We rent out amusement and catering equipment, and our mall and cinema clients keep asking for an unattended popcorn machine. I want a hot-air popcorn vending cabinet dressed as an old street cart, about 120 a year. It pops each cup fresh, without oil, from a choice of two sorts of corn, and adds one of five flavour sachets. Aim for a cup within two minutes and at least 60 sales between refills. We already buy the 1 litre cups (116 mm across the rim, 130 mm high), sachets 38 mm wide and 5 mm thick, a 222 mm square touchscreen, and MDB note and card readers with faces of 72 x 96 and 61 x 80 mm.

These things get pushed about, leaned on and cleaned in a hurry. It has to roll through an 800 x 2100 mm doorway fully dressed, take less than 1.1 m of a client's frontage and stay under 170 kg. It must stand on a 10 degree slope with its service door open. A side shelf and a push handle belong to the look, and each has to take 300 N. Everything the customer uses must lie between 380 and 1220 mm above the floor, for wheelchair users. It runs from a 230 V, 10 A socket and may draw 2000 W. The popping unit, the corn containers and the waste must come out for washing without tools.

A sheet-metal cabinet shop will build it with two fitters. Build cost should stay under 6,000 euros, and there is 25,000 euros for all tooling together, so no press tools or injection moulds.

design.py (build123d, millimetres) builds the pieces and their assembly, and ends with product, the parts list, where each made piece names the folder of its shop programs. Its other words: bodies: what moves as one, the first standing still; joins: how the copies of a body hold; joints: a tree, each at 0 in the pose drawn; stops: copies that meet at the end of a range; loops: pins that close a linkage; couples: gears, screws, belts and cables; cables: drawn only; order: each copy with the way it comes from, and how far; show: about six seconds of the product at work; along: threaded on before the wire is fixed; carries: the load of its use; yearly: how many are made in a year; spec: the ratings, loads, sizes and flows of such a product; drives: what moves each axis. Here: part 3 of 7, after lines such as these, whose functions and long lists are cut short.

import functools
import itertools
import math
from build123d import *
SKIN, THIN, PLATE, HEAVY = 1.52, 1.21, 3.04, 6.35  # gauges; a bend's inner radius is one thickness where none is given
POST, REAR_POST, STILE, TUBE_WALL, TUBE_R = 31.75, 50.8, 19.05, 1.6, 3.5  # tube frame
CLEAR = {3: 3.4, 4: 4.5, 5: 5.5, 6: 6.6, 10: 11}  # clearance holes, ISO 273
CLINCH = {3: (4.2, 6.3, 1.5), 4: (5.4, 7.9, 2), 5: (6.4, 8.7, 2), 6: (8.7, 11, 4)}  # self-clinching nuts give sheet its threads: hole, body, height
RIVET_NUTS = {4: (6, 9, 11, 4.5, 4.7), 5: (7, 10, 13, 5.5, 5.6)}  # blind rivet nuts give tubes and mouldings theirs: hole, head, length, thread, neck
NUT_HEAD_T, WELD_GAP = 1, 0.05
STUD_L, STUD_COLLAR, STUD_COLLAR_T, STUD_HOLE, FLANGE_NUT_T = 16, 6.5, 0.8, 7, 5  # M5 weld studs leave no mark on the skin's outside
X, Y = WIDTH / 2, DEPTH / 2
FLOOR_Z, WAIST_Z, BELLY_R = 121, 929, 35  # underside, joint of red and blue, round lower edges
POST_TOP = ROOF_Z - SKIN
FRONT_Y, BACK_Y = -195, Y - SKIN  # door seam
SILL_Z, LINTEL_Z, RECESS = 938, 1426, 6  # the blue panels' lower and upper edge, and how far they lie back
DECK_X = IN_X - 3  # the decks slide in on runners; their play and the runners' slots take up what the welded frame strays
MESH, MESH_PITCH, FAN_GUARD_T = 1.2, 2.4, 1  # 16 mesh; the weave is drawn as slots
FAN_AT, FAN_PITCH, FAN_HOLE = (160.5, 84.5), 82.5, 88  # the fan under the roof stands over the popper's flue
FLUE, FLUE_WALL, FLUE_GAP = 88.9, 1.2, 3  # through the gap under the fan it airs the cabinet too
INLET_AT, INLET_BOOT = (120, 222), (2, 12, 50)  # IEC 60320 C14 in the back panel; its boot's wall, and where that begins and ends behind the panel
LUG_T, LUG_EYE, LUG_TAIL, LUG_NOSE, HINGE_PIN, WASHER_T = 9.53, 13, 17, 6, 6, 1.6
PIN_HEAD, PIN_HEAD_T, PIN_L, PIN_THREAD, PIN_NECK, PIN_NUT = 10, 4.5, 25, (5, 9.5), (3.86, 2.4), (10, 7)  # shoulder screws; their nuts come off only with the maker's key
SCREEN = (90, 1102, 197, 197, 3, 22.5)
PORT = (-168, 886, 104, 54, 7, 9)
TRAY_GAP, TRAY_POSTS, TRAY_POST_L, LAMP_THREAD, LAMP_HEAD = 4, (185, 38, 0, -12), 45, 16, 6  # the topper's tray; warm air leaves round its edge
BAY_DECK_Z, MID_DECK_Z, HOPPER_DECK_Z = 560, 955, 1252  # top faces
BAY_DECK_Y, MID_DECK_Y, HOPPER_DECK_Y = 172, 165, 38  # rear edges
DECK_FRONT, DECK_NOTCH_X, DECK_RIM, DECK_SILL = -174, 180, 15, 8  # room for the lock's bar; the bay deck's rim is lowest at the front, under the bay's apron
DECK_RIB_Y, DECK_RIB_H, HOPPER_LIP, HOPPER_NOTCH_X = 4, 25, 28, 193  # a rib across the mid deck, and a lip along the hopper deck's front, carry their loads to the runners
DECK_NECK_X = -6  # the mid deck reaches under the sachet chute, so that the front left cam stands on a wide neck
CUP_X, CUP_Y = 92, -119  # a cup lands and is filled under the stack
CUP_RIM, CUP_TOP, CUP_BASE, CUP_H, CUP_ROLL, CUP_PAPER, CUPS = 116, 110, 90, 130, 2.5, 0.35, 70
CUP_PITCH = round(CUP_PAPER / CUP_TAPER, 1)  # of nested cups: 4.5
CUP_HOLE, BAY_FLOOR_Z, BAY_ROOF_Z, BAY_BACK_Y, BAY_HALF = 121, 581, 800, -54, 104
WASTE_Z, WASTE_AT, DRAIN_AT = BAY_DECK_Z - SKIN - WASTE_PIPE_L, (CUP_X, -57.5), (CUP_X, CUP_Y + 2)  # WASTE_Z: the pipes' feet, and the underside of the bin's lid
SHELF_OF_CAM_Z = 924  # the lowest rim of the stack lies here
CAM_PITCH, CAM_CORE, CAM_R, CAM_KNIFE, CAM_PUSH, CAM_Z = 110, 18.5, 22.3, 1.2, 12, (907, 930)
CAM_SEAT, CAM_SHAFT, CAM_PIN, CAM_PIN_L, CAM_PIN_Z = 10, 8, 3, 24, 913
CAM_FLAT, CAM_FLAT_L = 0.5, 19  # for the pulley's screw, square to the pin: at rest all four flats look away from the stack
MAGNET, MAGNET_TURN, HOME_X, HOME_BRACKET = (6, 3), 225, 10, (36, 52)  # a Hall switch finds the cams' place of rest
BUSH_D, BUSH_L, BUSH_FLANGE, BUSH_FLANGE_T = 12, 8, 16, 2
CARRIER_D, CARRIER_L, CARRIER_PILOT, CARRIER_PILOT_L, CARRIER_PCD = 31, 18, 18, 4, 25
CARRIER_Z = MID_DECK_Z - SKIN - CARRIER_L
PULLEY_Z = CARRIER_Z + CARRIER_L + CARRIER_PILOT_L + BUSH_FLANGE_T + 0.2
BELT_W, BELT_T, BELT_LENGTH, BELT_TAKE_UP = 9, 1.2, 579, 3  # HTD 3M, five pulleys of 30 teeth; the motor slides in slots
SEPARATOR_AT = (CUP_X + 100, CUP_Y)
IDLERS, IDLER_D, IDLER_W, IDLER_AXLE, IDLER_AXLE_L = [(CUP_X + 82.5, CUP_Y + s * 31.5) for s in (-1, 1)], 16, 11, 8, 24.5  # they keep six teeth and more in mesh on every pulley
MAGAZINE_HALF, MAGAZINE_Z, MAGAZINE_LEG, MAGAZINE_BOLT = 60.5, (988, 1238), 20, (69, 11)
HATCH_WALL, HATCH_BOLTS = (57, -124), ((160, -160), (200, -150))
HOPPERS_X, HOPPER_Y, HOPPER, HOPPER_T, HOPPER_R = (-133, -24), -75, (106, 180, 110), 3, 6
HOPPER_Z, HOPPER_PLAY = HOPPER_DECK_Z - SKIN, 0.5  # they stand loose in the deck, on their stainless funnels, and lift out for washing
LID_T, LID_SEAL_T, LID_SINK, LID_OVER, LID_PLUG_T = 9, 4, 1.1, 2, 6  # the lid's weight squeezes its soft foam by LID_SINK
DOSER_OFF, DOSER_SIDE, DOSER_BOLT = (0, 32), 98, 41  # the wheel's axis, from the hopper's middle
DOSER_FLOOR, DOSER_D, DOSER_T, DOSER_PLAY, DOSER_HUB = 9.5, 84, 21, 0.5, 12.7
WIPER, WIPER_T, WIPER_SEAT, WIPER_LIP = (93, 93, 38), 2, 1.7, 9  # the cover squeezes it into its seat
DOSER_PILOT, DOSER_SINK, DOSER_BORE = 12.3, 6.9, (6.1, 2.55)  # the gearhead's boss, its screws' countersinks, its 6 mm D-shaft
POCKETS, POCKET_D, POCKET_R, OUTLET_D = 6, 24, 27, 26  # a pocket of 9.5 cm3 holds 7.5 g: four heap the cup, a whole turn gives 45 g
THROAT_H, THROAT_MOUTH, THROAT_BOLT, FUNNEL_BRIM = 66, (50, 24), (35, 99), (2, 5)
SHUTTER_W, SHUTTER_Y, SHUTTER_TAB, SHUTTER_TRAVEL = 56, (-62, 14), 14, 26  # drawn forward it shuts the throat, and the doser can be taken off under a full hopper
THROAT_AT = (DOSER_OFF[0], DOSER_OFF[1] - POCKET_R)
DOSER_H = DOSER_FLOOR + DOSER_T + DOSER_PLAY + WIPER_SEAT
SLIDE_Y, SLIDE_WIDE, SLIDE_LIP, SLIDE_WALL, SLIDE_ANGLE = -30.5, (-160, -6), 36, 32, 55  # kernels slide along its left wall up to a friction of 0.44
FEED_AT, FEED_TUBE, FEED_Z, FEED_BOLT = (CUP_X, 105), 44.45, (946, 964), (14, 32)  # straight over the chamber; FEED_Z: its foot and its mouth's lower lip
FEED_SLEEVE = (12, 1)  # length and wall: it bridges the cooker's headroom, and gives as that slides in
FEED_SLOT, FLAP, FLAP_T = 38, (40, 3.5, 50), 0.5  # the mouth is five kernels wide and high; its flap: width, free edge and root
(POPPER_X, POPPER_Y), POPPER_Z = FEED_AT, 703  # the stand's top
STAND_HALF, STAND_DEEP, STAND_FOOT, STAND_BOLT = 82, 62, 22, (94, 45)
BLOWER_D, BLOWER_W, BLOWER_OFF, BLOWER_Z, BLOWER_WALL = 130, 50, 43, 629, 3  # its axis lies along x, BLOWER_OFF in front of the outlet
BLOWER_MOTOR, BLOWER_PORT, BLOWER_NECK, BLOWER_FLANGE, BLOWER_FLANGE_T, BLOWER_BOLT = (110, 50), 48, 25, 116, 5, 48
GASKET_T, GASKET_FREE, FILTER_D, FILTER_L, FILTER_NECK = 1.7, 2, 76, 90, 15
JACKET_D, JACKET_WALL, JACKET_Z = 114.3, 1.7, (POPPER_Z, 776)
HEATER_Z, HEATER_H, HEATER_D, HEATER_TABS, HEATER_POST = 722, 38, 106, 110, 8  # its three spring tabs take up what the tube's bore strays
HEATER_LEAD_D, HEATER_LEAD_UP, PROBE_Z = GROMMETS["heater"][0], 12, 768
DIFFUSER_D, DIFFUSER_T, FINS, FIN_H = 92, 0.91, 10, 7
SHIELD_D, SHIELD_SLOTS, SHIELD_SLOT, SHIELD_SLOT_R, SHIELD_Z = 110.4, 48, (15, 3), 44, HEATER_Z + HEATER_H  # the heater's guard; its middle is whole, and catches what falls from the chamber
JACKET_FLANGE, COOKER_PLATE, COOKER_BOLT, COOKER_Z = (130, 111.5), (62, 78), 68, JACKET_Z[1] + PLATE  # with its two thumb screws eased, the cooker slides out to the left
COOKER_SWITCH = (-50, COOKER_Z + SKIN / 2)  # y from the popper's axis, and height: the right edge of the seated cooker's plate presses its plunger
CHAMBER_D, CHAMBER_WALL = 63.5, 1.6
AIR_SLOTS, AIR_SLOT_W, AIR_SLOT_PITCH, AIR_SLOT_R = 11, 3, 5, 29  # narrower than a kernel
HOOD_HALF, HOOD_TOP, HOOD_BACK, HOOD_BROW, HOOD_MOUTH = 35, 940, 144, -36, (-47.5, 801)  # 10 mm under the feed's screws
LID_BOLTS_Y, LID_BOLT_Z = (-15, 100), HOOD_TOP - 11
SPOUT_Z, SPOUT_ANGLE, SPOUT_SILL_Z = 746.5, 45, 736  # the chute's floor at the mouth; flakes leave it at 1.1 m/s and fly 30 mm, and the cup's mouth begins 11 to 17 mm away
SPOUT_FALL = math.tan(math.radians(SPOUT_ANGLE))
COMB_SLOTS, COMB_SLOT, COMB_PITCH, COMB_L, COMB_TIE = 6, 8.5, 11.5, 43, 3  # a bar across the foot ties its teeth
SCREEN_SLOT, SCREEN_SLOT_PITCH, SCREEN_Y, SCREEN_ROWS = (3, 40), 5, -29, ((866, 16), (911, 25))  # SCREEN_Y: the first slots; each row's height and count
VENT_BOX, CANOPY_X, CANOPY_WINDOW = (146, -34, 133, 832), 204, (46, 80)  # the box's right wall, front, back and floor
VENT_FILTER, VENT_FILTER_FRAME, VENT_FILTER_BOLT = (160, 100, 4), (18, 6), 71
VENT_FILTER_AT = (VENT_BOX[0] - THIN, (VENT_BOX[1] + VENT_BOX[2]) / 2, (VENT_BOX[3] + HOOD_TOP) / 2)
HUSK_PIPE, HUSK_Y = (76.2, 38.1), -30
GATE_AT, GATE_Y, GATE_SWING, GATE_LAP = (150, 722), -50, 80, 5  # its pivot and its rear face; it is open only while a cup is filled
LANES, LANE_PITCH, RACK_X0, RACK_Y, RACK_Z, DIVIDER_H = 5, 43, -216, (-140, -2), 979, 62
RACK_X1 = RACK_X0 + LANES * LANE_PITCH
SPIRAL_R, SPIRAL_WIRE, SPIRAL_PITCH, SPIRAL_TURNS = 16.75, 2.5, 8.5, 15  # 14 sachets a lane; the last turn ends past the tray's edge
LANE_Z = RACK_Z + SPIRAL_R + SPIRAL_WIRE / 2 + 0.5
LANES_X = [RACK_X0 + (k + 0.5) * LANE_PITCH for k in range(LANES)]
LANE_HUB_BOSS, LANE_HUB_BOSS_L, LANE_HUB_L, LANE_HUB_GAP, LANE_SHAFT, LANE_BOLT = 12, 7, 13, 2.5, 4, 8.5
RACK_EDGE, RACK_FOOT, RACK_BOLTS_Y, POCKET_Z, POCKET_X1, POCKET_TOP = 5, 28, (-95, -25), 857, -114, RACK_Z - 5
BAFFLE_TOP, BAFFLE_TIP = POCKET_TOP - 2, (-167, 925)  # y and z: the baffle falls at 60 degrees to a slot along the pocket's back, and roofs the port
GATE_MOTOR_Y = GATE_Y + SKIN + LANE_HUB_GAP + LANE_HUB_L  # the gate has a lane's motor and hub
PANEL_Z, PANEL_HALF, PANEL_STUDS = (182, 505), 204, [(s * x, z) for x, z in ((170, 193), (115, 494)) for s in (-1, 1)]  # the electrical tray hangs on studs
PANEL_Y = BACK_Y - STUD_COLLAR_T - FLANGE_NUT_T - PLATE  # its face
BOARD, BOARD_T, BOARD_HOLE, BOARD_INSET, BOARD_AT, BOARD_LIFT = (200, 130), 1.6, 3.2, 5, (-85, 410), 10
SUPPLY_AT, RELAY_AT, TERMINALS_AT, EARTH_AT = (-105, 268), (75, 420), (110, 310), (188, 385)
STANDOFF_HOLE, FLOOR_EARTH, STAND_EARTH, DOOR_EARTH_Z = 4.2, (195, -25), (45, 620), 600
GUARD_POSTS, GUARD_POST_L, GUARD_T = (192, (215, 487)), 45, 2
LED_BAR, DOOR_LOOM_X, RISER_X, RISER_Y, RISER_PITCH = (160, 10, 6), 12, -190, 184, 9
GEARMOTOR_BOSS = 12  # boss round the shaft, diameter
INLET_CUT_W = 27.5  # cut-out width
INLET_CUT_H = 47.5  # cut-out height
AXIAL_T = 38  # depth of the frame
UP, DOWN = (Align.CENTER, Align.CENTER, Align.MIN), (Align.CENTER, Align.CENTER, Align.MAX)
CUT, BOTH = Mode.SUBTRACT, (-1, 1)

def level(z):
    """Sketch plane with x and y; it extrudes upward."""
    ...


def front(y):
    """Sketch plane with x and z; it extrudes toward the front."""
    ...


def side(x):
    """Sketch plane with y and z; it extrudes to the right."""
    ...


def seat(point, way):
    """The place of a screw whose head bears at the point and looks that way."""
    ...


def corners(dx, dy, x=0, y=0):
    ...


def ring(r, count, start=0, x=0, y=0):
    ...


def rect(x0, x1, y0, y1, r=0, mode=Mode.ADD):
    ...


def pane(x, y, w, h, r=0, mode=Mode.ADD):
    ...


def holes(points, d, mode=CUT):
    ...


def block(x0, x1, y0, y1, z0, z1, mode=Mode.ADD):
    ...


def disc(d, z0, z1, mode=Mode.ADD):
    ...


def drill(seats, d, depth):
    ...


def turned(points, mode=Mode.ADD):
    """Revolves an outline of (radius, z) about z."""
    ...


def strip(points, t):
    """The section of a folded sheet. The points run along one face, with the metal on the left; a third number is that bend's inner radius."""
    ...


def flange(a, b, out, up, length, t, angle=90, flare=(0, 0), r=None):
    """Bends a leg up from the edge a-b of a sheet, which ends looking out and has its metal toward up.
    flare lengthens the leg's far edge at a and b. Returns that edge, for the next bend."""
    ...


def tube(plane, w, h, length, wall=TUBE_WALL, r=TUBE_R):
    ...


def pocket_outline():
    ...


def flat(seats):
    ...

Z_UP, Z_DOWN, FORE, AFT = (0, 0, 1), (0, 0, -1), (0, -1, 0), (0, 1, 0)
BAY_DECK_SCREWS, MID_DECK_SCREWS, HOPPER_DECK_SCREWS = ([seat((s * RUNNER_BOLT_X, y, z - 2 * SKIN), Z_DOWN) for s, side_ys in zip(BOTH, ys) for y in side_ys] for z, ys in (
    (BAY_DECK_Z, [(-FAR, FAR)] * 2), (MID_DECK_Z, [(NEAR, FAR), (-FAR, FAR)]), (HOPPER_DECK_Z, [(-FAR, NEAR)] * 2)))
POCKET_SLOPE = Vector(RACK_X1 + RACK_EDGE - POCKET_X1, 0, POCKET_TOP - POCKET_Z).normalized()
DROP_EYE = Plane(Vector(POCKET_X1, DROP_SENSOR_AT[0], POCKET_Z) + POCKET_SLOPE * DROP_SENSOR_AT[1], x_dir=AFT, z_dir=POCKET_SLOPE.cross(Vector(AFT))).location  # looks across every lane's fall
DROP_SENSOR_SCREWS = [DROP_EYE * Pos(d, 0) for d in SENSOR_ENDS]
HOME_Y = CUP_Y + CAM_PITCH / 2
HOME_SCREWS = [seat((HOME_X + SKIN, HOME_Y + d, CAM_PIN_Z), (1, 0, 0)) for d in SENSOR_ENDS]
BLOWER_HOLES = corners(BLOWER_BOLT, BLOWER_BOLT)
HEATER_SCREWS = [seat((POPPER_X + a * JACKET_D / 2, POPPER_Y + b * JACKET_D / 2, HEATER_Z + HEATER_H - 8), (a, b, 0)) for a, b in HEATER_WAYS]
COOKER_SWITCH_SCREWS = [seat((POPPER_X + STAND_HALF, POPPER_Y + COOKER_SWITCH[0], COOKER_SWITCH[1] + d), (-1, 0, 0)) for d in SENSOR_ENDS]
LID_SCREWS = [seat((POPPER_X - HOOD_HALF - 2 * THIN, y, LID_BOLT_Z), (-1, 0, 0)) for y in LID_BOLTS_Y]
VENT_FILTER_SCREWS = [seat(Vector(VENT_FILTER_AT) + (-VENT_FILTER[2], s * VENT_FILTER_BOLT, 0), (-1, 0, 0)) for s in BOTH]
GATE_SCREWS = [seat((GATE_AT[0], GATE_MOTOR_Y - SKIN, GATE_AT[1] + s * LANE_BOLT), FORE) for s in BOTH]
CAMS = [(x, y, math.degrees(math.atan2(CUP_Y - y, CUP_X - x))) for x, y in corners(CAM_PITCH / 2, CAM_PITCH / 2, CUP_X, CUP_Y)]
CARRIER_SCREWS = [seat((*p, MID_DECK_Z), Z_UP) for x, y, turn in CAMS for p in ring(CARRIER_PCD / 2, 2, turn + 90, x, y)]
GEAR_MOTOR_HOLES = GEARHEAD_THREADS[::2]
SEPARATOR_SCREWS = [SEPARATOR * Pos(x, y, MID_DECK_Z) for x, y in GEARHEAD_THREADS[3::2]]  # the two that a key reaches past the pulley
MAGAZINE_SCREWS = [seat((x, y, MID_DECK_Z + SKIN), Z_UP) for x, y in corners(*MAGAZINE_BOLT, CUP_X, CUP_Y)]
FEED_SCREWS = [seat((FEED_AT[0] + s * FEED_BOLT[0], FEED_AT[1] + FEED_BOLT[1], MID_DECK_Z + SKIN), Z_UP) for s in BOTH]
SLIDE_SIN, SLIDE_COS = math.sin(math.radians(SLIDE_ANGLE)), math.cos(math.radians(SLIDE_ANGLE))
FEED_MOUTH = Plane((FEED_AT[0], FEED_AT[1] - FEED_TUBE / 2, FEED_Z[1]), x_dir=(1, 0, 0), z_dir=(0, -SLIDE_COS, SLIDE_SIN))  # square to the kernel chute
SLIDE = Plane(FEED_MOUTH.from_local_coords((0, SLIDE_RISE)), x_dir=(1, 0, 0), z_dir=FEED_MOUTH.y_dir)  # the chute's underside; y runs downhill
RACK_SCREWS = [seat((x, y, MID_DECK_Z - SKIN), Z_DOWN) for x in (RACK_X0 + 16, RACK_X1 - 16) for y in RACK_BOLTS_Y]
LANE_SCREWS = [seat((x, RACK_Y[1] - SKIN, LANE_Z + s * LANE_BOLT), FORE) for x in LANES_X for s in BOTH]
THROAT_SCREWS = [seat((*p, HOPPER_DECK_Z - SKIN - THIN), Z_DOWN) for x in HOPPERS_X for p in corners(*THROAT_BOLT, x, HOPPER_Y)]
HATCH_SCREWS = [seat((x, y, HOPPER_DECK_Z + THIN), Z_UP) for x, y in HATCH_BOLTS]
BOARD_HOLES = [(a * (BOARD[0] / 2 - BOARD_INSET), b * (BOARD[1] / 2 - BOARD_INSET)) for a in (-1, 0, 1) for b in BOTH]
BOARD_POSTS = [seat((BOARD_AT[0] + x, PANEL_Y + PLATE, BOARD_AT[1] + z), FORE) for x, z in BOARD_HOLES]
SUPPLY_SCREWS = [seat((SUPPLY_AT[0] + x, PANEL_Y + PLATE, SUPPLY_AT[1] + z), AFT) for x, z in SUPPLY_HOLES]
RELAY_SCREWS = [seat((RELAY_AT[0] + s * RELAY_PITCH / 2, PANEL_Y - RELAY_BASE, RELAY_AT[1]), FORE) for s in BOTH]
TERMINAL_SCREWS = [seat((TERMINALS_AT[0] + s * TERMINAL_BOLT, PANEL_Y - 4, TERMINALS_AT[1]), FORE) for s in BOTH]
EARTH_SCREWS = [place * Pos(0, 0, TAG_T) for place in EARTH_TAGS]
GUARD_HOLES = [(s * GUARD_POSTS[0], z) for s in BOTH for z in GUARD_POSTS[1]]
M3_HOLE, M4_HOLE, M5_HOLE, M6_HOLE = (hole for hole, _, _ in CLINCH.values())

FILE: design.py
def make_mid_deck():
    """A lip under its front edge holds the two front cams against the belt's pull.."""
    edge, lip, notch_x, notch_y = DECK_X - 2 * SKIN, FRONT_Y + 2 * SKIN, DOOR_LOOM_X + 6, RACK_Y[0] + 1
    z0, bore, back = MID_DECK_Z - SKIN, FLUE / 2 - TUBE_WALL, MID_DECK_Y - 2 * SKIN
    with BuildPart() as deck:
        with BuildSketch(level(MID_DECK_Z)):
            rect(-edge, edge, lip, back)
            rect(-X, DECK_NECK_X, -Y, notch_y, 4, CUT)  # the sachet chute
            rect(-X, notch_x, -Y, DECK_FRONT, 4, CUT)  # the door's loom
            rect(DECK_NOTCH_X, X, -Y, DECK_FRONT, 4, CUT)
            rect(VENT_BOX[0] + 2, CANOPY_X - 4, FAN_AT[1] - bore, FAN_AT[1] + bore, 4, CUT)  # into the flue
            holes(flat(MID_DECK_SCREWS) + IDLERS, M5_HOLE)
            holes([(CUP_X, CUP_Y)], CUP_HOLE)
            holes([cam[:2] for cam in CAMS], CARRIER_PILOT + 0.3)
            for at, d in ((SEPARATOR_AT, GEARMOTOR_BOSS + 0.4), *[(p, CLEAR[3]) for p in flat(SEPARATOR_SCREWS)]):
                with Locations(at):
                    SlotCenterToCenter(BELT_TAKE_UP, d, mode=CUT)
            pane(*FEED_AT, FEED_TUBE + 2, FEED_TUBE + 2, 4, CUT)
            holes(flat(CARRIER_SCREWS), CLEAR[3])
            holes(flat(MAGAZINE_SCREWS + FEED_SCREWS), M4_HOLE)
            holes(flat(RACK_SCREWS), CLEAR[4])
        extrude(amount=-SKIN)
        for s, y0 in ((-1, notch_y + 6), (1, DECK_FRONT + 2)):
            flange((s * edge, y0, z0), (s * edge, back - 1, z0), (s, 0, 0), Z_UP, DECK_RIM - SKIN, SKIN)
        flange((1 - edge, back, z0), (edge - 1, back, z0), AFT, Z_UP, DECK_RIB_H - SKIN, SKIN)
        flange((notch_x, lip, MID_DECK_Z), (DECK_NOTCH_X, lip, MID_DECK_Z), FORE, Z_DOWN, DECK_RIM - 2 * SKIN, SKIN)
    return deck.part


def make_deck_rib():
    with BuildPart() as rib:
        with BuildSketch(front(PLATE / 2)):
            rect(2 * SKIN - DECK_X, DECK_X - 2 * SKIN, 0, DECK_RIB_H)
        extrude(amount=PLATE)
    return rib.part


def make_hopper_deck():
    """Floor and walls of the lit room behind the window."""
    z0, edge, lip, back = HOPPER_DECK_Z - SKIN, DECK_X - 2 * SKIN, FRONT_Y + 2 * SKIN, HOPPER_DECK_Y - 2 * SKIN
    with BuildPart() as deck:
        with BuildSketch(level(z0)):
            rect(-edge, edge, lip, back)
            rect(HOPPER_NOTCH_X, X, -Y, DECK_FRONT, 4, CUT)
            for x in HOPPERS_X:
                pane(x, HOPPER_Y, HOPPER[0] + 2 * HOPPER_PLAY, HOPPER[1] + 2 * HOPPER_PLAY, HOPPER_R + HOPPER_T, CUT)
            rect(*HOPPERS_X, HOPPER_Y - HOPPER[1] / 2 + 15, HOPPER_Y + HOPPER[1] / 2 - 15, mode=CUT)
            holes(flat(HOPPER_DECK_SCREWS), M5_HOLE)
            holes([(CUP_X, CUP_Y)], CUP_HOLE)  # cups are loaded through here
            holes(flat(THROAT_SCREWS + HATCH_SCREWS), M4_HOLE)
        extrude(amount=SKIN)
        flange((1 - edge, lip, HOPPER_DECK_Z), (HOPPER_NOTCH_X, lip, HOPPER_DECK_Z), FORE, Z_DOWN, HOPPER_LIP - 2 * SKIN, SKIN)
        for s, y0 in ((-1, lip + 1), (1, DECK_FRONT + 2)):
            flange((s * edge, y0, z0), (s * edge, back - 1, z0), (s, 0, 0), Z_UP, LINTEL_Z - z0, SKIN)
        flange((-edge + 1, back, z0), (edge - 1, back, z0), AFT, Z_UP, LINTEL_Z - z0, SKIN)
    return deck.part


def make_hatch_cover():
    """Hides the cups' loading hole and walls the right of the window."""
    x0, x1, y = HOPPERS_X[1] + HOPPER[0] / 2 + 3, DECK_X - 4, HATCH_WALL[1]
    with BuildPart() as cover:
        extrude(side(x0) * strip([(FRONT_Y + 4, HOPPER_DECK_Z), (y, HOPPER_DECK_Z), (y, LINTEL_Z + 10)], THIN), x1 - x0, dir=(1, 0, 0))
        block(x0, HATCH_WALL[0], y - 5, y, HOPPER_DECK_Z, LINTEL_Z + 10, CUT)
        block(HOPPER_NOTCH_X, x1, FRONT_Y, DECK_FRONT, HOPPER_DECK_Z, HOPPER_DECK_Z + THIN, CUT)
        drill(HATCH_SCREWS, CLEAR[4], THIN)
    return cover.part


# ---------------------------------------------------------------- Cup separator
def magnet_seat():
    (a, b), = ring(1, 1, MAGNET_TURN)
    return seat((a * CAM_CORE, b * CAM_CORE, CAM_PIN_Z - CAM_Z[0]), (a, b, 0))


def make_scroll_cam():
    """+x looks at the stack, at rest. In one turn the stack sinks from the upper shelf onto the lower one,
    the knife enters over the lowest rim, the lower shelf ends, and the wedge pushes that cup off."""
    top = SHELF_OF_CAM_Z - CAM_Z[0]
    edge, low = top - CAM_KNIFE / 2, top - CUP_PITCH + (CUP_PITCH - CUP_ROLL - CAM_KNIFE) / 2  # the knife meets the middle of the gap between two rims

    def radial(turn, z0, z1, r=CAM_R):
        return Rot(0, 0, -turn) * Face(Wire.make_polygon([(CAM_CORE - 1, 0, z0), (r, 0, z0), (r, 0, z1), (CAM_CORE - 1, 0, z1)]))

    with BuildPart() as cam:
        disc(2 * CAM_CORE, 0, CAM_Z[1] - CAM_Z[0])
        revolve(radial(30, top - CAM_KNIFE, top), Axis.Z, 270)
        loft([radial(104, edge - 0.2, edge + 0.2, CAM_R - 0.6), radial(121, top - CAM_KNIFE + 0.05, top - 0.05, CAM_R - 0.1)])  # the knife's point
        revolve(radial(165, low - 2, low), Axis.Z, 145)
        loft([radial(210 + 15 * k, top - CAM_KNIFE - 0.3 - (CAM_PUSH - CAM_KNIFE) * k / 8, top - CAM_KNIFE / 2, CAM_R - 0.2) for k in range(9)])
        disc(CAM_SEAT + 0.2, 0, CAM_Z[1] - CAM_Z[0], CUT)
        drill([seat((0, CAM_CORE, CAM_PIN_Z - CAM_Z[0]), AFT)], CAM_PIN + 0.35, 2 * CAM_CORE)
        drill([magnet_seat()], MAGNET[0] + 0.3, MAGNET[1] + 0.5)
    return cam.part


def cam_shaft_outline():
    """From the cam's end; the journal runs in 8 mm sintered bushes."""
    r, seat_r, shoulder, end = CAM_SHAFT / 2 - 0.02, CAM_SEAT / 2, CARRIER_Z - BUSH_FLANGE_T - 0.1 - CAM_Z[0], round(PULLEY_Z + 20 - CAM_Z[0])
    return [(0, 0), (seat_r - 0.5, 0), (seat_r, 0.5), (seat_r, shoulder), (r, shoulder), (r, end - 0.5), (r - 0.5, end), (0, end)]


def make_cam_shaft():
    with BuildPart() as shaft:
        turned(cam_shaft_outline())
        end = cam_shaft_outline()[-1][1]
        block(-CAM_SHAFT, CAM_FLAT - CAM_SHAFT / 2, -CAM_SHAFT, CAM_SHAFT, end - CAM_FLAT_L, end, CUT)
        drill([seat((0, CAM_SEAT, CAM_PIN_Z - CAM_Z[0]), AFT)], CAM_PIN, 2 * CAM_SEAT)
    return shaft.part


def carrier_outline():
    r, pilot, top = CARRIER_D / 2, CARRIER_PILOT / 2, CARRIER_L + CARRIER_PILOT_L
    return [(0, 0), (r - 0.5, 0), (r, 0.5), (r, CARRIER_L), (pilot, CARRIER_L), (pilot, top - 0.5), (pilot - 0.5, top), (0, top)]


def make_bush_carrier():
    top = CARRIER_L + CARRIER_PILOT_L
    with BuildPart() as carrier:
        turned(carrier_outline())
        turned([(0, 0), (BUSH_D / 2 + 0.3, 0), (BUSH_D / 2, 0.3), (BUSH_D / 2, top - 0.3), (BUSH_D / 2 + 0.3, top), (0, top)], CUT)
        drill([seat((x, y, CARRIER_L), Z_UP) for x, y in ring(CARRIER_PCD / 2, 2, 90)], 3, 9)
    return carrier.part


def make_home_bracket():
    wide, high = HOME_BRACKET
    with BuildPart() as bracket:
        with BuildSketch(side(HOME_X)):
            pane(HOME_Y, MID_DECK_Z - SKIN - high / 2, wide, high)
            holes([(HOME_Y, CAM_PIN_Z)], 9)
        extrude(amount=SKIN)
        drill(HOME_SCREWS, CLEAR[3], SKIN)
    return bracket.part


def make_cup_magazine():
    """Open at the front, where the screen's back shuts it."""
    h, z0 = MAGAZINE_HALF, MID_DECK_Z + 2 * SKIN
    with BuildPart() as magazine:
        extrude(level(z0) * strip([(-h, -40), (-h, h), (h, h), (h, -40)], SKIN), MAGAZINE_Z[1] - z0, dir=Z_UP)
        for s in BOTH:  # two legs stand between the pulleys
            block(-2 * h, 2 * h, s * MAGAZINE_LEG, s * 2 * h, z0, MAGAZINE_Z[0], CUT)
        for s in BOTH:
            flange((s * h, -MAGAZINE_LEG, z0), (s * h, MAGAZINE_LEG, z0), Z_DOWN, (s, 0, 0), MAGAZINE_BOLT[0] + 8 - h - 2 * SKIN, SKIN)
        drill([seat((x, y, MID_DECK_Z + SKIN), Z_UP) for x, y in corners(*MAGAZINE_BOLT)], CLEAR[4], SKIN)
    return magazine.part


# ---------------------------------------------------------------- Hoppers and dosers
def make_hopper():
    """Clear sheet bent hot round a form, with a bonded seam at the back."""
    x, y, seam = HOPPER[0] / 2, HOPPER[1] / 2, 0.1
    with BuildPart() as hopper:
        extrude(strip([(-seam, y), *[(a, b, HOPPER_R) for a, b in ((-x, y), (-x, -y), (x, -y), (x, y))], (seam, y)], HOPPER_T), HOPPER[2], dir=Z_UP)
    return hopper.part


def lid_layer(t, windows):
    pitch = HOPPERS_X[1] - HOPPERS_X[0]
    with BuildPart() as layer:
        with BuildSketch():
            RectangleRounded(pitch + HOPPER[0] + 2 * LID_OVER, HOPPER[1] + 2 * LID_OVER, HOPPER_R)
            for s in BOTH * windows:
                pane(s * pitch / 2, 0, HOPPER[0] - 2 * HOPPER_T - 1, HOPPER[1] - 2 * HOPPER_T - 1, HOPPER_R, CUT)
        extrude(amount=t)
    return layer.part


def make_hopper_lid():
    return lid_layer(LID_T, False)


def make_lid_seal():
    return lid_layer(LID_SEAL_T, True)


def make_lid_plug():
    with BuildPart() as plug:
        with BuildSketch():
            RectangleRounded(HOPPER[0] - 2 * HOPPER_T - 1.6, HOPPER[1] - 2 * HOPPER_T - 1.6, HOPPER_R)
        extrude(amount=LID_PLUG_T)
    return plug.part


def make_hopper_funnel():
    """Four walls folded up from the throat."""
    high, foot, brim = THROAT_H - PLATE - SKIN, [v / 2 + 7 for v in THROAT_MOUTH], [v / 2 - less for v, less in zip(HOPPER, FUNNEL_BRIM)]
    slope = {(i, s): math.atan2(high - (THIN if i else 1), brim[i] - foot[i] - s * THROAT_AT[i]) for i in (0, 1) for s in BOTH}
    setback = {wall: 2 * THIN * math.tan(angle / 2) for wall, angle in slope.items()}
    edge = {(i, s): THROAT_AT[i] + s * (foot[i] - setback[i, s]) for i, s in slope}
    with BuildPart() as funnel:
        with BuildSketch():
            rect(*edge.values())
            pane(*THROAT_AT, *THROAT_MOUTH, 4, CUT)
        extrude(amount=THIN)
        for (i, s), angle in slope.items():
            ends = [edge[1 - i, e] - 0.3 * e for e in BOTH]
            a, b = ((v, edge[i, s], 0) if i else (edge[i, s], v, 0) for v in ends)
            length = (high - (THIN if i else 1)) / math.sin(angle) - setback[i, s] * (1.5 if i else 1)
            flare = [brim[1 - i] - 2.2 - e * v for e, v in zip(BOTH, ends)]
            a, b, out, up = flange(a, b, (0, s, 0) if i else (s, 0, 0), Z_UP, length, THIN, math.degrees(angle), flare)
            if i:
                flange(a + up * THIN, b + up * THIN, out, -up, THROAT_BOLT[1] + 7 - brim[1], THIN, math.degrees(angle))
        drill([seat((x, y, high), Z_UP) for x, y in corners(*THROAT_BOLT)], CLEAR[4], 2 * THIN)
    return funnel.part


def make_doser_cover():
    with BuildPart() as cover:
        with BuildSketch():
            RectangleRounded(DOSER_SIDE, DOSER_SIDE, 8)
            pane(0, WIPER_LIP / 2 - POCKET_R, THROAT_MOUTH[0], THROAT_MOUTH[1] + WIPER_LIP, 4, CUT)  # its edges stand a lip's width behind the wiper's
            holes(corners(DOSER_BOLT, DOSER_BOLT), M4_HOLE)
        extrude(amount=PLATE)
    return cover.part


def make_shutter_frame():
    """Between cover and funnel."""
    with BuildPart() as frame:
        with BuildSketch():
            rect(-SHUTTER_W / 2 - 7, SHUTTER_W / 2 + 7, -DOSER_SIDE / 2, SHUTTER_Y[1] + 8, 2)
            rect(-SHUTTER_W / 2 - 0.25, SHUTTER_W / 2 + 0.25, -DOSER_SIDE, SHUTTER_Y[1], mode=CUT)
        extrude(amount=SKIN)
    return frame.part


def make_shutter():
    y0, y1 = SHUTTER_Y
    with BuildPart() as shutter:
        with BuildSketch():
            rect(-SHUTTER_W / 2, SHUTTER_W / 2, y0, y1)
            pane(0, -POCKET_R, *THROAT_MOUTH, 4, CUT)
        extrude(amount=THIN)
        flange((-SHUTTER_W / 2, y0, THIN), (SHUTTER_W / 2, y0, THIN), FORE, Z_DOWN, SHUTTER_TAB, THIN)
    return shutter.part


def make_doser_wiper():
    """Seals the housing."""
    with BuildPart() as wiper:
        with BuildSketch():
            RectangleRounded(*WIPER)
            pane(0, -POCKET_R, THROAT_MOUTH[0] - 2 * WIPER_LIP, THROAT_MOUTH[1], 0, CUT)
            pane(0, 1 - THROAT_MOUTH[1] / 2 - POCKET_R, THROAT_MOUTH[0], 2, 0, CUT)  # slits free a lip on each side that the pockets pass under
            for s in BOTH:
                with Locations((s * (THROAT_MOUTH[0] - WIPER_LIP - 2) / 2, (THROAT_MOUTH[1] + WIPER_LIP - 2) / 2 - POCKET_R)):
                    SlotCenterToCenter(WIPER_LIP * math.sqrt(2), 2, rotation=s * 45, mode=CUT)
        extrude(amount=WIPER_T)
    return wiper.part


def make_doser_housing():
    with BuildPart() as housing:
        with BuildSketch():
            RectangleRounded(DOSER_SIDE, DOSER_SIDE, 8)
            holes(corners(DOSER_BOLT, DOSER_BOLT), CLEAR[4])
            holes([(0, POCKET_R)], OUTLET_D)
            holes([(0, 0)], DOSER_PILOT)
        extrude(amount=DOSER_H)
        disc(DOSER_D + 2 * DOSER_PLAY, DOSER_FLOOR, DOSER_H, CUT)
        with BuildSketch(level(DOSER_H)):
            RectangleRounded(WIPER[0] + 0.4, WIPER[1] + 0.4, WIPER[2] + 0.2)
        extrude(amount=-WIPER_SEAT, mode=CUT)
        with Locations(*[(x, y, DOSER_FLOOR) for x, y in GEAR_MOTOR_HOLES]):  # flush heads leave no pit for a kernel
            Cone(CLEAR[3] / 2, DOSER_SINK / 2, (DOSER_SINK - CLEAR[3]) / 2, align=DOWN, mode=CUT)
            Cylinder(CLEAR[3] / 2, DOSER_FLOOR, align=DOWN, mode=CUT)
    return housing.part


def make_doser_wheel():
    with BuildPart() as wheel:
        with BuildSketch():
            Circle(DOSER_D / 2)
            holes(ring(POCKET_R, POCKETS), POCKET_D)
            RegularPolygon(DOSER_HUB / 2 + 0.05, 6, major_radius=False, mode=CUT)
        extrude(amount=DOSER_T)
    return wheel.part


def make_doser_hub():
    """Takes the motor's stall torque from the D-shaft into the acetal wheel.."""
    with BuildPart() as part:
        with BuildSketch():
            RegularPolygon(DOSER_HUB / 2, 6, major_radius=False)
            Circle(DOSER_BORE[0] / 2, mode=CUT)
            rect(-3, 3, DOSER_BORE[1], 4)
        extrude(amount=DOSER_T)
    return part.part


def make_kernel_chute():
    """Takes both dosers' portions to the feed tube."""
    run = (SLIDE.origin.Y - SLIDE_Y) / SLIDE_COS
    left, right = ([(wide - FEED_AT[0], -run), (s * SLIDE_LIP / 2, 0)] for wide, s in zip(SLIDE_WIDE, BOTH))
    with BuildPart() as chute:
        with BuildSketch(SLIDE):
            Polygon(*right, *left[::-1], align=None)
        extrude(amount=THIN)
        for (a, b), s, short in ((left, -1, 5), (right, 1, 3)):
            a, b = SLIDE.from_local_coords(a), SLIDE.from_local_coords(b)
            along = (b - a).normalized()
            flange(a, b - along * short, along.cross(SLIDE.z_dir) * s, SLIDE.z_dir, SLIDE_WALL, THIN)
    return chute.part


def make_feed_tube():
    z0, z1 = FEED_Z
    with BuildPart() as feed:
        tube(Plane.XY, FEED_TUBE, FEED_TUBE, z1 - z0 + FEED_TUBE)
        split(bisect_by=Plane((0, -FEED_TUBE / 2, z1 - z0), z_dir=FEED_MOUTH.z_dir), keep=Keep.BOTTOM)
    return feed.part


def make_feed_cap():
    """Frames the mouth, and is the flap's seat.."""
    with BuildPart() as cap_:
        with BuildSketch():
            rect(-FEED_TUBE / 2, FEED_TUBE / 2, 2.5, FEED_TUBE / SLIDE_SIN, 1)
            rect(-SLIDE_LIP / 2, SLIDE_LIP / 2, -5, FEED_SLOT + 2, 2, CUT)
        extrude(amount=THIN)
    return cap_.part


def make_feed_flap():
    """Bonded under the cap by its root. It hangs open by its own weight."""
    wide, edge, root = FLAP
    with BuildPart() as flap:
        with BuildSketch():
            rect(-wide / 2, wide / 2, edge, root, 3)
        extrude(amount=FLAP_T)
    return flap.part


def make_feed_flange():
    with BuildPart() as plate:
        with BuildSketch():
            rect(-FEED_TUBE / 2 - 4, FEED_TUBE / 2 - 1, -FEED_TUBE / 2 - 4, FEED_BOLT[1] + 7, 2)  # open toward the flue
            RectangleRounded(FEED_TUBE + 2 * WELD_GAP, FEED_TUBE + 2 * WELD_GAP, TUBE_R, mode=CUT)
            holes([(s * FEED_BOLT[0], FEED_BOLT[1]) for s in BOTH], CLEAR[4])
        extrude(amount=SKIN)
    return plate.part


# ---------------------------------------------------------------- Popper; drawn about its axis, at the cabinet's heights
def make_popper_stand():
    """Bare stainless, and welded to the heater's jacket."""
    h, foot = STAND_HALF, BAY_DECK_Z + SKIN
    with BuildPart() as stand:
        extrude(front(STAND_DEEP) * strip([(h + STAND_FOOT, foot), (h, foot), (h, POPPER_Z), (-h, POPPER_Z), (-h, foot), (-h - STAND_FOOT, foot)], SKIN), 2 * STAND_DEEP, dir=FORE)
        with BuildSketch(level(POPPER_Z)):
            Circle(BLOWER_PORT / 2)
            holes(BLOWER_HOLES + corners(*STAND_BOLT), CLEAR[4], Mode.ADD)
        extrude(amount=BAY_DECK_Z - POPPER_Z, mode=CUT)
        with BuildSketch(side(-h)):
            holes([(-BLOWER_OFF, BLOWER_Z)], FILTER_D + 8, Mode.ADD)
            holes([STAND_EARTH], M4_HOLE, Mode.ADD)
        extrude(amount=SKIN, mode=CUT)
    return stand.part


def make_blower_gasket():
    with BuildPart() as gasket:
        with BuildSketch():
            RectangleRounded(BLOWER_FLANGE, BLOWER_FLANGE, 8)
            Circle(BLOWER_PORT / 2, mode=CUT)
            holes(BLOWER_HOLES, CLEAR[4])
        extrude(amount=GASKET_FREE)
    return gasket.part


def make_diffuser():
    """Spreads the blower's jet under the heater: a disc whose radial fins are cut from it and bent upright."""
    root = 19
    with BuildPart() as part:
        with BuildSketch():
            Circle(DIFFUSER_D / 2)
            Circle(CLEAR[4] / 2, mode=CUT)
            with PolarLocations(0, FINS):
                rect(root - 1.5, DIFFUSER_D, 0, FIN_H + 0.5, mode=CUT)
        extrude(amount=DIFFUSER_T)
        tip = DIFFUSER_D / 2 - 1
        for c, s in ring(1, FINS):
            flange((root * c, root * s, 0), (tip * c, tip * s, 0), (-s, c, 0), Z_UP, FIN_H - 2 * DIFFUSER_T, DIFFUSER_T)
    return part.part


def make_heater_guard():
    """Screwed down on the heater's earthed ring: with the cooker off, no finger reaches the coils."""
    with BuildPart() as guard:
        with BuildSketch():
            Circle(SHIELD_D / 2)
            Circle(CLEAR[4] / 2, mode=CUT)
            with PolarLocations(SHIELD_SLOT_R, SHIELD_SLOTS):
                SlotOverall(*SHIELD_SLOT, mode=CUT)
        extrude(amount=THIN)
    return guard.part


def make_air_jacket():
    z0, z1 = JACKET_Z
    with BuildPart() as jacket:
        disc(JACKET_D, z0, z1)
        disc(JACKET_D - 2 * JACKET_WALL, z0, z1, CUT)
        drill([Pos(-POPPER_X, -POPPER_Y) * s for s in HEATER_SCREWS], CLEAR[3], 5)
        drill([seat((0, JACKET_D / 2, HEATER_Z + HEATER_LEAD_UP), AFT)], HEATER_LEAD_D, 5)
        drill([seat((0, -JACKET_D / 2, PROBE_Z), FORE)], 3, 5)
    return jacket.part


def make_cooker_switch_bracket():
    """Welded to the stand's right side."""
    y, z = COOKER_SWITCH
    with BuildPart() as bracket:
        with BuildSketch(side(STAND_HALF)):
            rect(y - 9, y + 9, POPPER_Z - 30, z + 18)
            holes([(y, z)], 7)
        extrude(amount=SKIN)
        drill([Pos(-POPPER_X, -POPPER_Y) * s for s in COOKER_SWITCH_SCREWS], CLEAR[3], SKIN)
    return bracket.part


def make_jacket_flange():
    outside, bore = JACKET_FLANGE
    with BuildPart() as plate:
        with BuildSketch(level(JACKET_Z[1])):
            Circle(outside / 2)
            RectangleRounded(40, 2 * COOKER_PLATE[1], 8)
            Circle(bore / 2, mode=CUT)
            holes(ring(COOKER_BOLT, 2, 90), M4_HOLE)
        extrude(amount=PLATE)
    return plate.part


def make_cooker_plate():
    """The chamber's floor: the hot air comes up through its slots. Two open slots slide under the thumb screws."""
    w, d = COOKER_PLATE
    with BuildPart() as plate:
        with BuildSketch(level(COOKER_Z)):
            RectangleRounded(2 * w, 2 * d, 3)
            for k in range(AIR_SLOTS):
                x = (k - (AIR_SLOTS - 1) / 2) * AIR_SLOT_PITCH
                with Locations((x, 0)):
                    SlotOverall(2 * math.sqrt(AIR_SLOT_R ** 2 - x ** 2), AIR_SLOT_W, rotation=90, mode=CUT)
            with Locations(*[(w, s * COOKER_BOLT) for s in BOTH]):
                SlotCenterToCenter(2 * w, CLEAR[4], mode=CUT)
        extrude(amount=SKIN)
    return plate.part


def under_chute(y):
    """The height of the popcorn chute's underside."""
    return SPOUT_Z + (y - HOOD_MOUTH[0]) * SPOUT_FALL - SKIN * math.hypot(1, SPOUT_FALL)


def chute_plane(y, z):
    """At the chute's slope; its y runs uphill."""
    return Plane((0, y, z), x_dir=(1, 0, 0), z_dir=(0, -SPOUT_FALL, 1))


def make_chamber():
    """Its mouth is mitred to the chute, so that what leaves it can't fall back."""
    with BuildPart() as chamber:
        disc(CHAMBER_D, COOKER_Z + SKIN, HOOD_TOP)
        disc(CHAMBER_D - 2 * CHAMBER_WALL, COOKER_Z + SKIN, HOOD_TOP, CUT)
        split(bisect_by=chute_plane(0, under_chute(POPPER_Y)), keep=Keep.BOTTOM)
    return chamber.part


def make_popcorn_chute():
    """The hood's floor. Its foot is a comb that flakes slide over and kernels fall through."""
    stretch, r = math.hypot(1, SPOUT_FALL), CHAMBER_D / 2 - CHAMBER_WALL
    foot, head = (HOOD_MOUTH[0] + 1 - POPPER_Y) * stretch, (HOOD_BACK - POPPER_Y) * stretch
    with BuildPart() as chute:
        with BuildSketch(chute_plane(0, under_chute(POPPER_Y))):
            rect(-HOOD_HALF, HOOD_HALF, foot, head)
            Ellipse(r, r * stretch, mode=CUT)
            with Locations((0, foot + COMB_TIE + COMB_L / 2)), GridLocations(COMB_PITCH, 0, COMB_SLOTS, 1):
                RectangleRounded(COMB_SLOT, COMB_L, 2, mode=CUT)
        extrude(amount=SKIN)
    return chute.part


def make_hood():
    """The front wall; it leans back, so that the cooker slides past the cams."""
    (mouth, low), top = HOOD_MOUTH, HOOD_TOP - THIN - 0.3
    with BuildPart() as hood:
        extrude(side(-HOOD_HALF) * strip([(HOOD_BROW - POPPER_Y, top), (mouth - POPPER_Y, low)], THIN), 2 * HOOD_HALF, dir=(1, 0, 0))
    return hood.part


def hood_outline():
    (mouth, low), top = HOOD_MOUTH, HOOD_TOP - THIN
    Polygon((mouth, under_chute(mouth)), (HOOD_BACK, under_chute(HOOD_BACK)), (HOOD_BACK, top), (HOOD_BROW, top), (mouth, low), align=None)


def make_hood_side():
    with BuildPart() as wall:
        with BuildSketch(side(-HOOD_HALF - THIN)) as outline:
            with Locations((-POPPER_Y, 0)):
                hood_outline()
            rect(-Y, Y, HOOD_TOP - 2 * THIN, HOOD_TOP, mode=CUT)  # the lid's bend
            holes([(y - POPPER_Y, LID_BOLT_Z) for y in LID_BOLTS_Y], M4_HOLE)
        extrude(amount=THIN)
    return wall.part


def make_hood_screen():
    """The right wall. It shuts the vent box, and its slots let air and steam into it."""
    _, y0, y1, z0 = VENT_BOX
    with BuildPart() as wall:
        with BuildSketch(side(HOOD_HALF)):
            with Locations((-POPPER_Y, 0)):
                hood_outline()
            rect(y0 - POPPER_Y, y1 + 2 - POPPER_Y, z0 - 2, HOOD_TOP - THIN)
            with Locations(*[(SCREEN_Y - POPPER_Y + k * SCREEN_SLOT_PITCH, z) for z, count in SCREEN_ROWS for k in range(count)]):
                SlotOverall(SCREEN_SLOT[1], SCREEN_SLOT[0], rotation=90, mode=CUT)
        extrude(amount=THIN)
    return wall.part

def make_hood_lid():
    """Comes off with two thumb screws, and lays chamber and chute open for washing."""
    x0, y0, y1, bore = -HOOD_HALF, HOOD_BROW - POPPER_Y, HOOD_BACK - POPPER_Y, FEED_TUBE - 2 * TUBE_WALL
    with BuildPart() as lid:
        with BuildSketch(level(HOOD_TOP - THIN)):
            rect(x0, HOOD_HALF + THIN, y0, y1)
            RectangleRounded(bore + 1, bore + 1, 3, mode=CUT)
        extrude(amount=THIN)
        flange((x0, y0, HOOD_TOP), (x0, y1, HOOD_TOP), (-1, 0, 0), Z_DOWN, HOOD_TOP - LID_BOLT_Z + 6, THIN)
        drill([Pos(-POPPER_X, -POPPER_Y) * s for s in LID_SCREWS], CLEAR[4], THIN)
    return lid.part


def make_vent_box():
    """A shallow tray against the hood's screen, with the exhaust filter over its window. Chaff stays in it, and is wiped out when the cooker is off."""
    x, y0, y1, z0 = VENT_BOX
    y0, y1, z0, z1, deep = y0 + 2 * THIN, y1 - 2 * THIN, z0 + 2 * THIN, HOOD_TOP - 2 * THIN, x - POPPER_X - HOOD_HALF - 3 * THIN - 0.5
    with BuildPart() as box:
        with BuildSketch(side(x - THIN)):
            rect(y0, y1, z0, z1)
            pane(*VENT_FILTER_AT[1:], *[v - 2 * frame for v, frame in zip(VENT_FILTER, VENT_FILTER_FRAME)], 3, CUT)
        extrude(amount=THIN)
        for y, out in ((y0, FORE), (y1, AFT)):
            flange((x, y, z0 + 0.3), (x, y, z1 - 0.3), out, (-1, 0, 0), deep, THIN)
        for z, out in ((z0, Z_DOWN), (z1, Z_UP)):
            flange((x, y0 + 0.3, z), (x, y1 - 0.3, z), out, (-1, 0, 0), deep, THIN)
        drill(VENT_FILTER_SCREWS, M4_HOLE, VENT_FILTER[2] + THIN)
    return box.part


def make_canopy():
    """The draught break under the flue: it carries the vent box, and is open below, over that box and at the back."""
    (_, y0, y1, z0), x0, x1 = VENT_BOX, POPPER_X + HOOD_HALF + 2 * THIN, CANOPY_X - THIN
    with BuildPart() as canopy:
        extrude(level(z0) * strip([(x0, y1), (x1, y1), (x1, y0), (x0, y0)], THIN), MID_DECK_Z - SKIN - z0, dir=Z_UP)
        with BuildSketch(front(y1)):
            pane((VENT_BOX[0] + x1) / 2, VENT_FILTER_AT[2], *CANOPY_WINDOW, 4)
        extrude(amount=-THIN, mode=CUT)
    return canopy.part


def flue_length():
    return POST_TOP - AXIAL_T - FLUE_GAP - MID_DECK_Z


def make_flue():
    with BuildPart() as flue:
        tube(Plane.XY, FLUE, FLUE, flue_length(), FLUE_WALL)
    return flue.part


def husk_pipe_ends():
    return WASTE_Z, under_chute(HUSK_Y) - 1.5


def make_husk_pipe():
    """From under the chute's comb, through the bay deck, to the waste bin."""
    foot, top = husk_pipe_ends()
    with BuildPart() as pipe:
        tube(level(foot), *HUSK_PIPE, top - foot + HUSK_PIPE[1])
        split(bisect_by=chute_plane(0, top), keep=Keep.BOTTOM)
    return pipe.part


def make_gate_bracket():
    x, z = GATE_AT
    with BuildPart() as bracket:
        with BuildSketch(front(GATE_MOTOR_Y)):
            rect(POPPER_X + HUSK_PIPE[0] / 2, x + 16, z - 18, z + 18)
            holes([GATE_AT], 7.3)
        extrude(amount=SKIN)
        drill(GATE_SCREWS, CLEAR[3], SKIN)
    return bracket.part


def make_gate():
    """Drawn shut, behind the bay's wall; it swings down to the left."""
    (x, z), x0, x1, low, eye = GATE_AT, POPPER_X - HOOD_HALF - GATE_LAP, POPPER_X + HOOD_HALF + GATE_LAP, SPOUT_SILL_Z - GATE_LAP, 17
    with BuildPart() as gate:
        with BuildSketch(front(GATE_Y)):
            Polygon((x0, low), (x, z - eye + 1), (x + eye - 1, z), (x1, BAY_ROOF_Z), (x0, BAY_ROOF_Z), align=None)
            holes([GATE_AT], 2 * eye, Mode.ADD)
        extrude(amount=SKIN)
    return gate.part


# ---------------------------------------------------------------- Sachet rack
def make_sachet_tray():
    x0, x1 = RACK_X0 - RACK_EDGE, RACK_X1 + RACK_EDGE
    section = strip([(x1 - RACK_FOOT, MID_DECK_Z), (x1, MID_DECK_Z), (x1, RACK_Z), (x0, RACK_Z), (x0, MID_DECK_Z), (x0 + RACK_FOOT, MID_DECK_Z)], SKIN)
    with BuildPart() as tray:
        extrude(front(RACK_Y[1]) * section, RACK_Y[1] - RACK_Y[0], dir=FORE)
        drill(RACK_SCREWS, M4_HOLE, 2 * SKIN)
    return tray.part


def make_lane_motor_plate():
    """Its tongue props the kernel chute."""
    with BuildPart() as plate:
        with BuildSketch(front(RACK_Y[1])):
            rect(RACK_X0 - 1, RACK_X1 + 1, RACK_Z, RACK_Z + DIVIDER_H)
            rect(-90, -20, RACK_Z, SLIDE.origin.Z + (SLIDE.origin.Y - RACK_Y[1]) * SLIDE_SIN / SLIDE_COS)
            holes([(x, LANE_Z) for x in LANES_X], 7.3)
        extrude(amount=SKIN)
        drill(LANE_SCREWS, CLEAR[3], SKIN)
    return plate.part


def make_lane_divider():
    with BuildPart() as divider:
        with BuildSketch(side(-THIN / 2)) as outline:
            rect(RACK_Y[0], RACK_Y[1] - SKIN, RACK_Z, RACK_Z + DIVIDER_H)
            fillet(outline.vertices().group_by(Axis.Y)[-1].sort_by(Axis.X)[0], 15)
        extrude(amount=THIN)
    return divider.part


def make_spiral():
    with BuildPart() as spiral:
        with BuildLine() as path:
            Helix(SPIRAL_PITCH, SPIRAL_PITCH * SPIRAL_TURNS, SPIRAL_R)
        with BuildSketch(Plane(path.line @ 0, z_dir=path.line % 0)):
            Circle(SPIRAL_WIRE / 2)
        sweep(is_frenet=True)
    return spiral.part


def spiral_hub_outline():
    boss, r = LANE_HUB_BOSS / 2, SPIRAL_R - SPIRAL_WIRE / 2 - 0.05
    return [(0, 0), (boss - 0.4, 0), (boss, 0.4), (boss, LANE_HUB_BOSS_L), (r, LANE_HUB_BOSS_L), (r, LANE_HUB_L - 0.8), (r - 0.8, LANE_HUB_L), (0, LANE_HUB_L)]


def make_spiral_hub():
    with BuildPart() as part:
        turned(spiral_hub_outline())
        disc(LANE_SHAFT + 0.02, 0, LANE_HUB_L, CUT)
        drill([seat((0, LANE_HUB_BOSS / 2, LANE_HUB_BOSS_L / 2 - 0.5), AFT)], 3, LANE_HUB_BOSS / 2)
    return part.part


def make_sachet_chute():
    """Slides each sachet to the pocket behind the port."""
    back, lip = RACK_Y[0] - THIN, -Y + SKIN + 0.6
    with BuildPart() as chute:
        extrude(front(back) * strip(pocket_outline(), THIN), back - lip, dir=FORE)
        block(-X, 0, lip, FRONT_Y + THIN, POCKET_Z + 40, POCKET_TOP, CUT)
        block(POCKET_X1 - 3, X, lip, FRONT_Y + THIN, FLOOR_Z, POCKET_TOP + 5, CUT)
        drill([DROP_EYE], 9, THIN)
        drill(DROP_SENSOR_SCREWS, CLEAR[3], THIN)
    return chute.part


def make_pocket_back():
    with BuildPart() as plate:
        with BuildSketch(front(RACK_Y[0])):
            Polygon(*pocket_outline(), align=None)
            offset(amount=THIN, kind=Kind.INTERSECTION)
        extrude(amount=THIN)
    return plate.part


def make_pocket_front():
    (x1, top), _, (x0, _), _ = pocket_outline()
    screen_x = SCREEN[0] - SCREEN[2] / 2 - 12  # from here on the screen's back is the wall
    with BuildPart() as plate:
        with BuildSketch(front(FRONT_Y + THIN)):
            Polygon((screen_x, top - THIN), (screen_x, RACK_Z + DIVIDER_H), (x0 - THIN, RACK_Z + DIVIDER_H), (x0 - THIN, PORT[1] + PORT[3] / 2 + 2), (POCKET_X1, PORT[1] + PORT[3] / 2 + 2),
                    (POCKET_X1, POCKET_Z - THIN), (POCKET_X1 + THIN, POCKET_Z - THIN), (x1 + THIN, top - THIN), align=None)
        extrude(amount=THIN)
    return plate.part


def make_pocket_baffle():
    """Keeps a falling sachet upright, and leads it to the slot; its right end follows the chute's slope."""
    top, tip = (Vector(0, y, z) for y, z in ((FRONT_Y + THIN, BAFFLE_TOP), BAFFLE_TIP))
    x0, long = RACK_X0 - RACK_EDGE, (top - tip).length
    ends = [POCKET_X1 + (p.Z - POCKET_Z) * POCKET_SLOPE.X / POCKET_SLOPE.Z - 0.2 for p in (tip, top)]
    with BuildPart() as plate:
        with BuildSketch(Plane(top, x_dir=(1, 0, 0), z_dir=Vector(1, 0, 0).cross(tip - top))):
            Polygon((x0, 0), (ends[1], 0), (ends[0], long), (x0, long), align=None)
        extrude(amount=THIN)
    return plate.part


# ---------------------------------------------------------------- Electrics
def upright(seats):
    return [(s.position.X, s.position.Z) for s in seats]


def make_electrical_tray():
    """Aluminium: it is also the heat sink of the relay and the supply."""
    with BuildPart() as tray:
        with BuildSketch(front(PANEL_Y + PLATE)):
            rect(-PANEL_HALF, PANEL_HALF, *PANEL_Z, 6)
            pane(*INLET_AT, INLET_CUT_W + 10, INLET_CUT_H + 10, 5, CUT)
            holes(PANEL_STUDS, STUD_HOLE)
            holes(upright(BOARD_POSTS), STANDOFF_HOLE)
            holes(upright(SUPPLY_SCREWS), CLEAR[3])
            holes(upright(RELAY_SCREWS + TERMINAL_SCREWS + EARTH_SCREWS[:1]) + GUARD_HOLES, M4_HOLE)
        extrude(amount=PLATE)
    return tray.part


def make_electrical_guard():
    z0, z1 = GUARD_POSTS[1]
    with BuildPart() as guard:
        with BuildSketch(front(PANEL_Y - GUARD_POST_L)):
            rect(-GUARD_POSTS[0] - 12, GUARD_POSTS[0] + 12, z0 - 12, z1 + 12, 6)
            holes(GUARD_HOLES, CLEAR[4])
            with Locations(SUPPLY_AT), GridLocations(14, 0, 9, 1):
                SlotOverall(70, 4, rotation=90, mode=CUT)
        extrude(amount=GUARD_T)
    return guard.part


def make_controller_board():
    with BuildPart() as board:
        with BuildSketch():
            RectangleRounded(*BOARD, 3)
            holes(BOARD_HOLES, BOARD_HOLE)
        extrude(amount=BOARD_T)
    return board.part


# ---------------------------------------------------------------- Standard parts
HEADS = {"ISO7380": {3: (5.7, 1.65, 2), 4: (7.6, 2.2, 2.5), 5: (9.5, 2.75, 3), 6: (10.5, 3.3, 4)}, "ISO4762": {6: (10, 6, 5), 10: (16, 10, 8)},
         "ISO10642": {3: (6.7, 1.86, 2)}}  # across, high, key


@functools.cache
def make_screw(kind, d, length):
    across, high, key = HEADS[kind][d]
    r, head = d / 2, across / 2
    shank = [(0, -length), (r - 0.12 * d, -length), (r, 0.12 * d - length)]
    crown = {"ISO4762": [(r, 0), (head, 0), (head, high), (0, high)], "ISO10642": [(r, -high), (head, 0), (0, 0)]}.get(
        kind, [(r, 0), (head, 0), (head, 0.15 * high), (0.8 * head, 0.6 * high), (0.42 * head, high), (0, high)])
    with BuildPart() as screw:
        turned(shank + crown)
        with BuildSketch(level(crown[-1][1])):
            RegularPolygon(key / 2, 6, major_radius=False)
        extrude(amount=-0.6 * high, mode=CUT)
    return screw.part


@functools.cache
def make_set_screw(d, length):
    with BuildPart() as screw:
        turned([(0, -length), (0.38 * d, -length), (d / 2, 0.12 * d - length), (d / 2, 0), (0, 0)])
        with BuildSketch():
            RegularPolygon(d / 4, 6, major_radius=False)
        extrude(amount=-d / 2, mode=CUT)
    return screw.part


def make_thumb_screw(length, collar):
    with BuildPart() as screw:
        disc(8, 0, collar + 1)
        disc(16, collar, collar + 3.5)
        disc(4, -length, 0)
    return screw.part


def make_clinch_nut(d):
    hole, body, high = CLINCH[d]
    with BuildPart() as nut:
        turned([(d / 2, -0.9), (hole / 2, -0.9), (hole / 2, 0), (body / 2, 0), (body / 2, high), (d / 2, high)])
    return nut.part


def make_rivet_nut(d):
    hole, head, length, threaded, neck = RIVET_NUTS[d]
    end = NUT_HEAD_T - length
    with BuildPart() as nut:
        turned([(d / 2, end), (hole / 2 - 0.4, end), (hole / 2, end + 0.4), (hole / 2, 0), (head / 2, 0), (head / 2, NUT_HEAD_T), (neck / 2, NUT_HEAD_T), (neck / 2, end + threaded), (d / 2, end + threaded)])
    return nut.part


def make_nut(d):
    across, high = {4: (7, 3.2), 5: (8, 4.7), 10: (16, 8.4)}[d]
    with BuildPart() as nut:
        with BuildSketch():
            RegularPolygon(across / 2, 6, major_radius=False)
            Circle(d / 2, mode=CUT)
        extrude(amount=high)
    return nut.part


def make_flange_nut():
    with BuildPart() as nut:
        add(make_nut(5))
        disc(11.8, 0, 1)
        disc(7.5, 1, FLANGE_NUT_T)
        disc(5, 0, FLANGE_NUT_T, CUT)
    return nut.part


def make_weld_stud():
    with BuildPart() as stud:
        disc(STUD_COLLAR, 0, STUD_COLLAR_T)
        disc(5, 0, STUD_L)
    return stud.part


def make_rod(d, z0, z1):
    with BuildPart() as rod:
        disc(d, z0, z1)
    return rod.part


def make_sleeve(d, bore, z0, z1):
    with BuildPart() as sleeve:
        disc(d, z0, z1)
        disc(bore, z0, z1, CUT)
    return sleeve.part


def make_bush():
    with BuildPart() as bush:
        disc(BUSH_D + 0.04, -BUSH_L + BUSH_FLANGE_T, 0)  # r7, in a reamed seat
        disc(BUSH_FLANGE, 0, BUSH_FLANGE_T)
        disc(CAM_SHAFT + 0.02, -BUSH_L, BUSH_FLANGE_T, CUT)
    return bush.part


def make_spacer():
    with BuildPart() as spacer:
        with BuildSketch():
            RegularPolygon(3.5, 6, major_radius=False)
        extrude(amount=TRAY_POST_L)
        disc(4, -6, 0)
        disc(4, TRAY_POST_L - 10, TRAY_POST_L, CUT)
    return spacer.part


def make_shoulder_screw():
    """ISO 7379; the origin is at the shoulder's end."""
    (m, threaded), (neck, neck_l), r, top = PIN_THREAD, PIN_NECK, HINGE_PIN / 2, PIN_L + PIN_HEAD_T
    with BuildPart() as screw:
        turned([(0, -threaded), (m / 2 - 0.5, -threaded), (m / 2, 0.5 - threaded), (m / 2, -neck_l), (neck / 2, -neck_l), (neck / 2, 0), (r - 0.2, 0), (r, 0.2), (r, PIN_L),
                (PIN_HEAD / 2, PIN_L), (PIN_HEAD / 2, top - 0.4), (PIN_HEAD / 2 - 0.4, top), (0, top)])
        with BuildSketch(level(top)):
            RegularPolygon(1.5, 6, major_radius=False)
        extrude(amount=-2.4, mode=CUT)
    return screw.part


def make_security_nut():
    """A cone with three grooves for its key."""
    (across, high), m = PIN_NUT, PIN_THREAD[0]
    with BuildPart() as nut:
        turned([(m / 2, 0), (across / 2, 0), (across / 2, 1), (across / 2 - 1.2, high), (m / 2, high)])
        drill([seat((x, y, high), Z_UP) for x, y in ring(across / 2, 3)], 3, high - 1)
    return nut.part


def make_mesh_screen(size, frame, t, bolts):
    """Stainless mesh in a flat frame, with holes for M4."""
    wide, high = (v - 2 * edge for v, edge in zip(size, frame))
    with BuildPart() as screen:
        with BuildSketch():
            RectangleRounded(*size, 4)
            holes(bolts, CLEAR[4])
            with GridLocations(0, MESH_PITCH, 1, int(high / MESH_PITCH)):
                Rectangle(wide, MESH, mode=CUT)
        extrude(amount=t)
        block(-wide / 2, wide / 2, -high / 2, high / 2, MESH / 2, t, CUT)
    return screen.part


def make_feed_sleeve():
    long, wall = FEED_SLEEVE
    with BuildPart() as sleeve:
        tube(Plane.XY, FEED_TUBE + 2 * wall, FEED_TUBE + 2 * wall, long, wall + 0.1, TUBE_R + wall)
    return sleeve.part
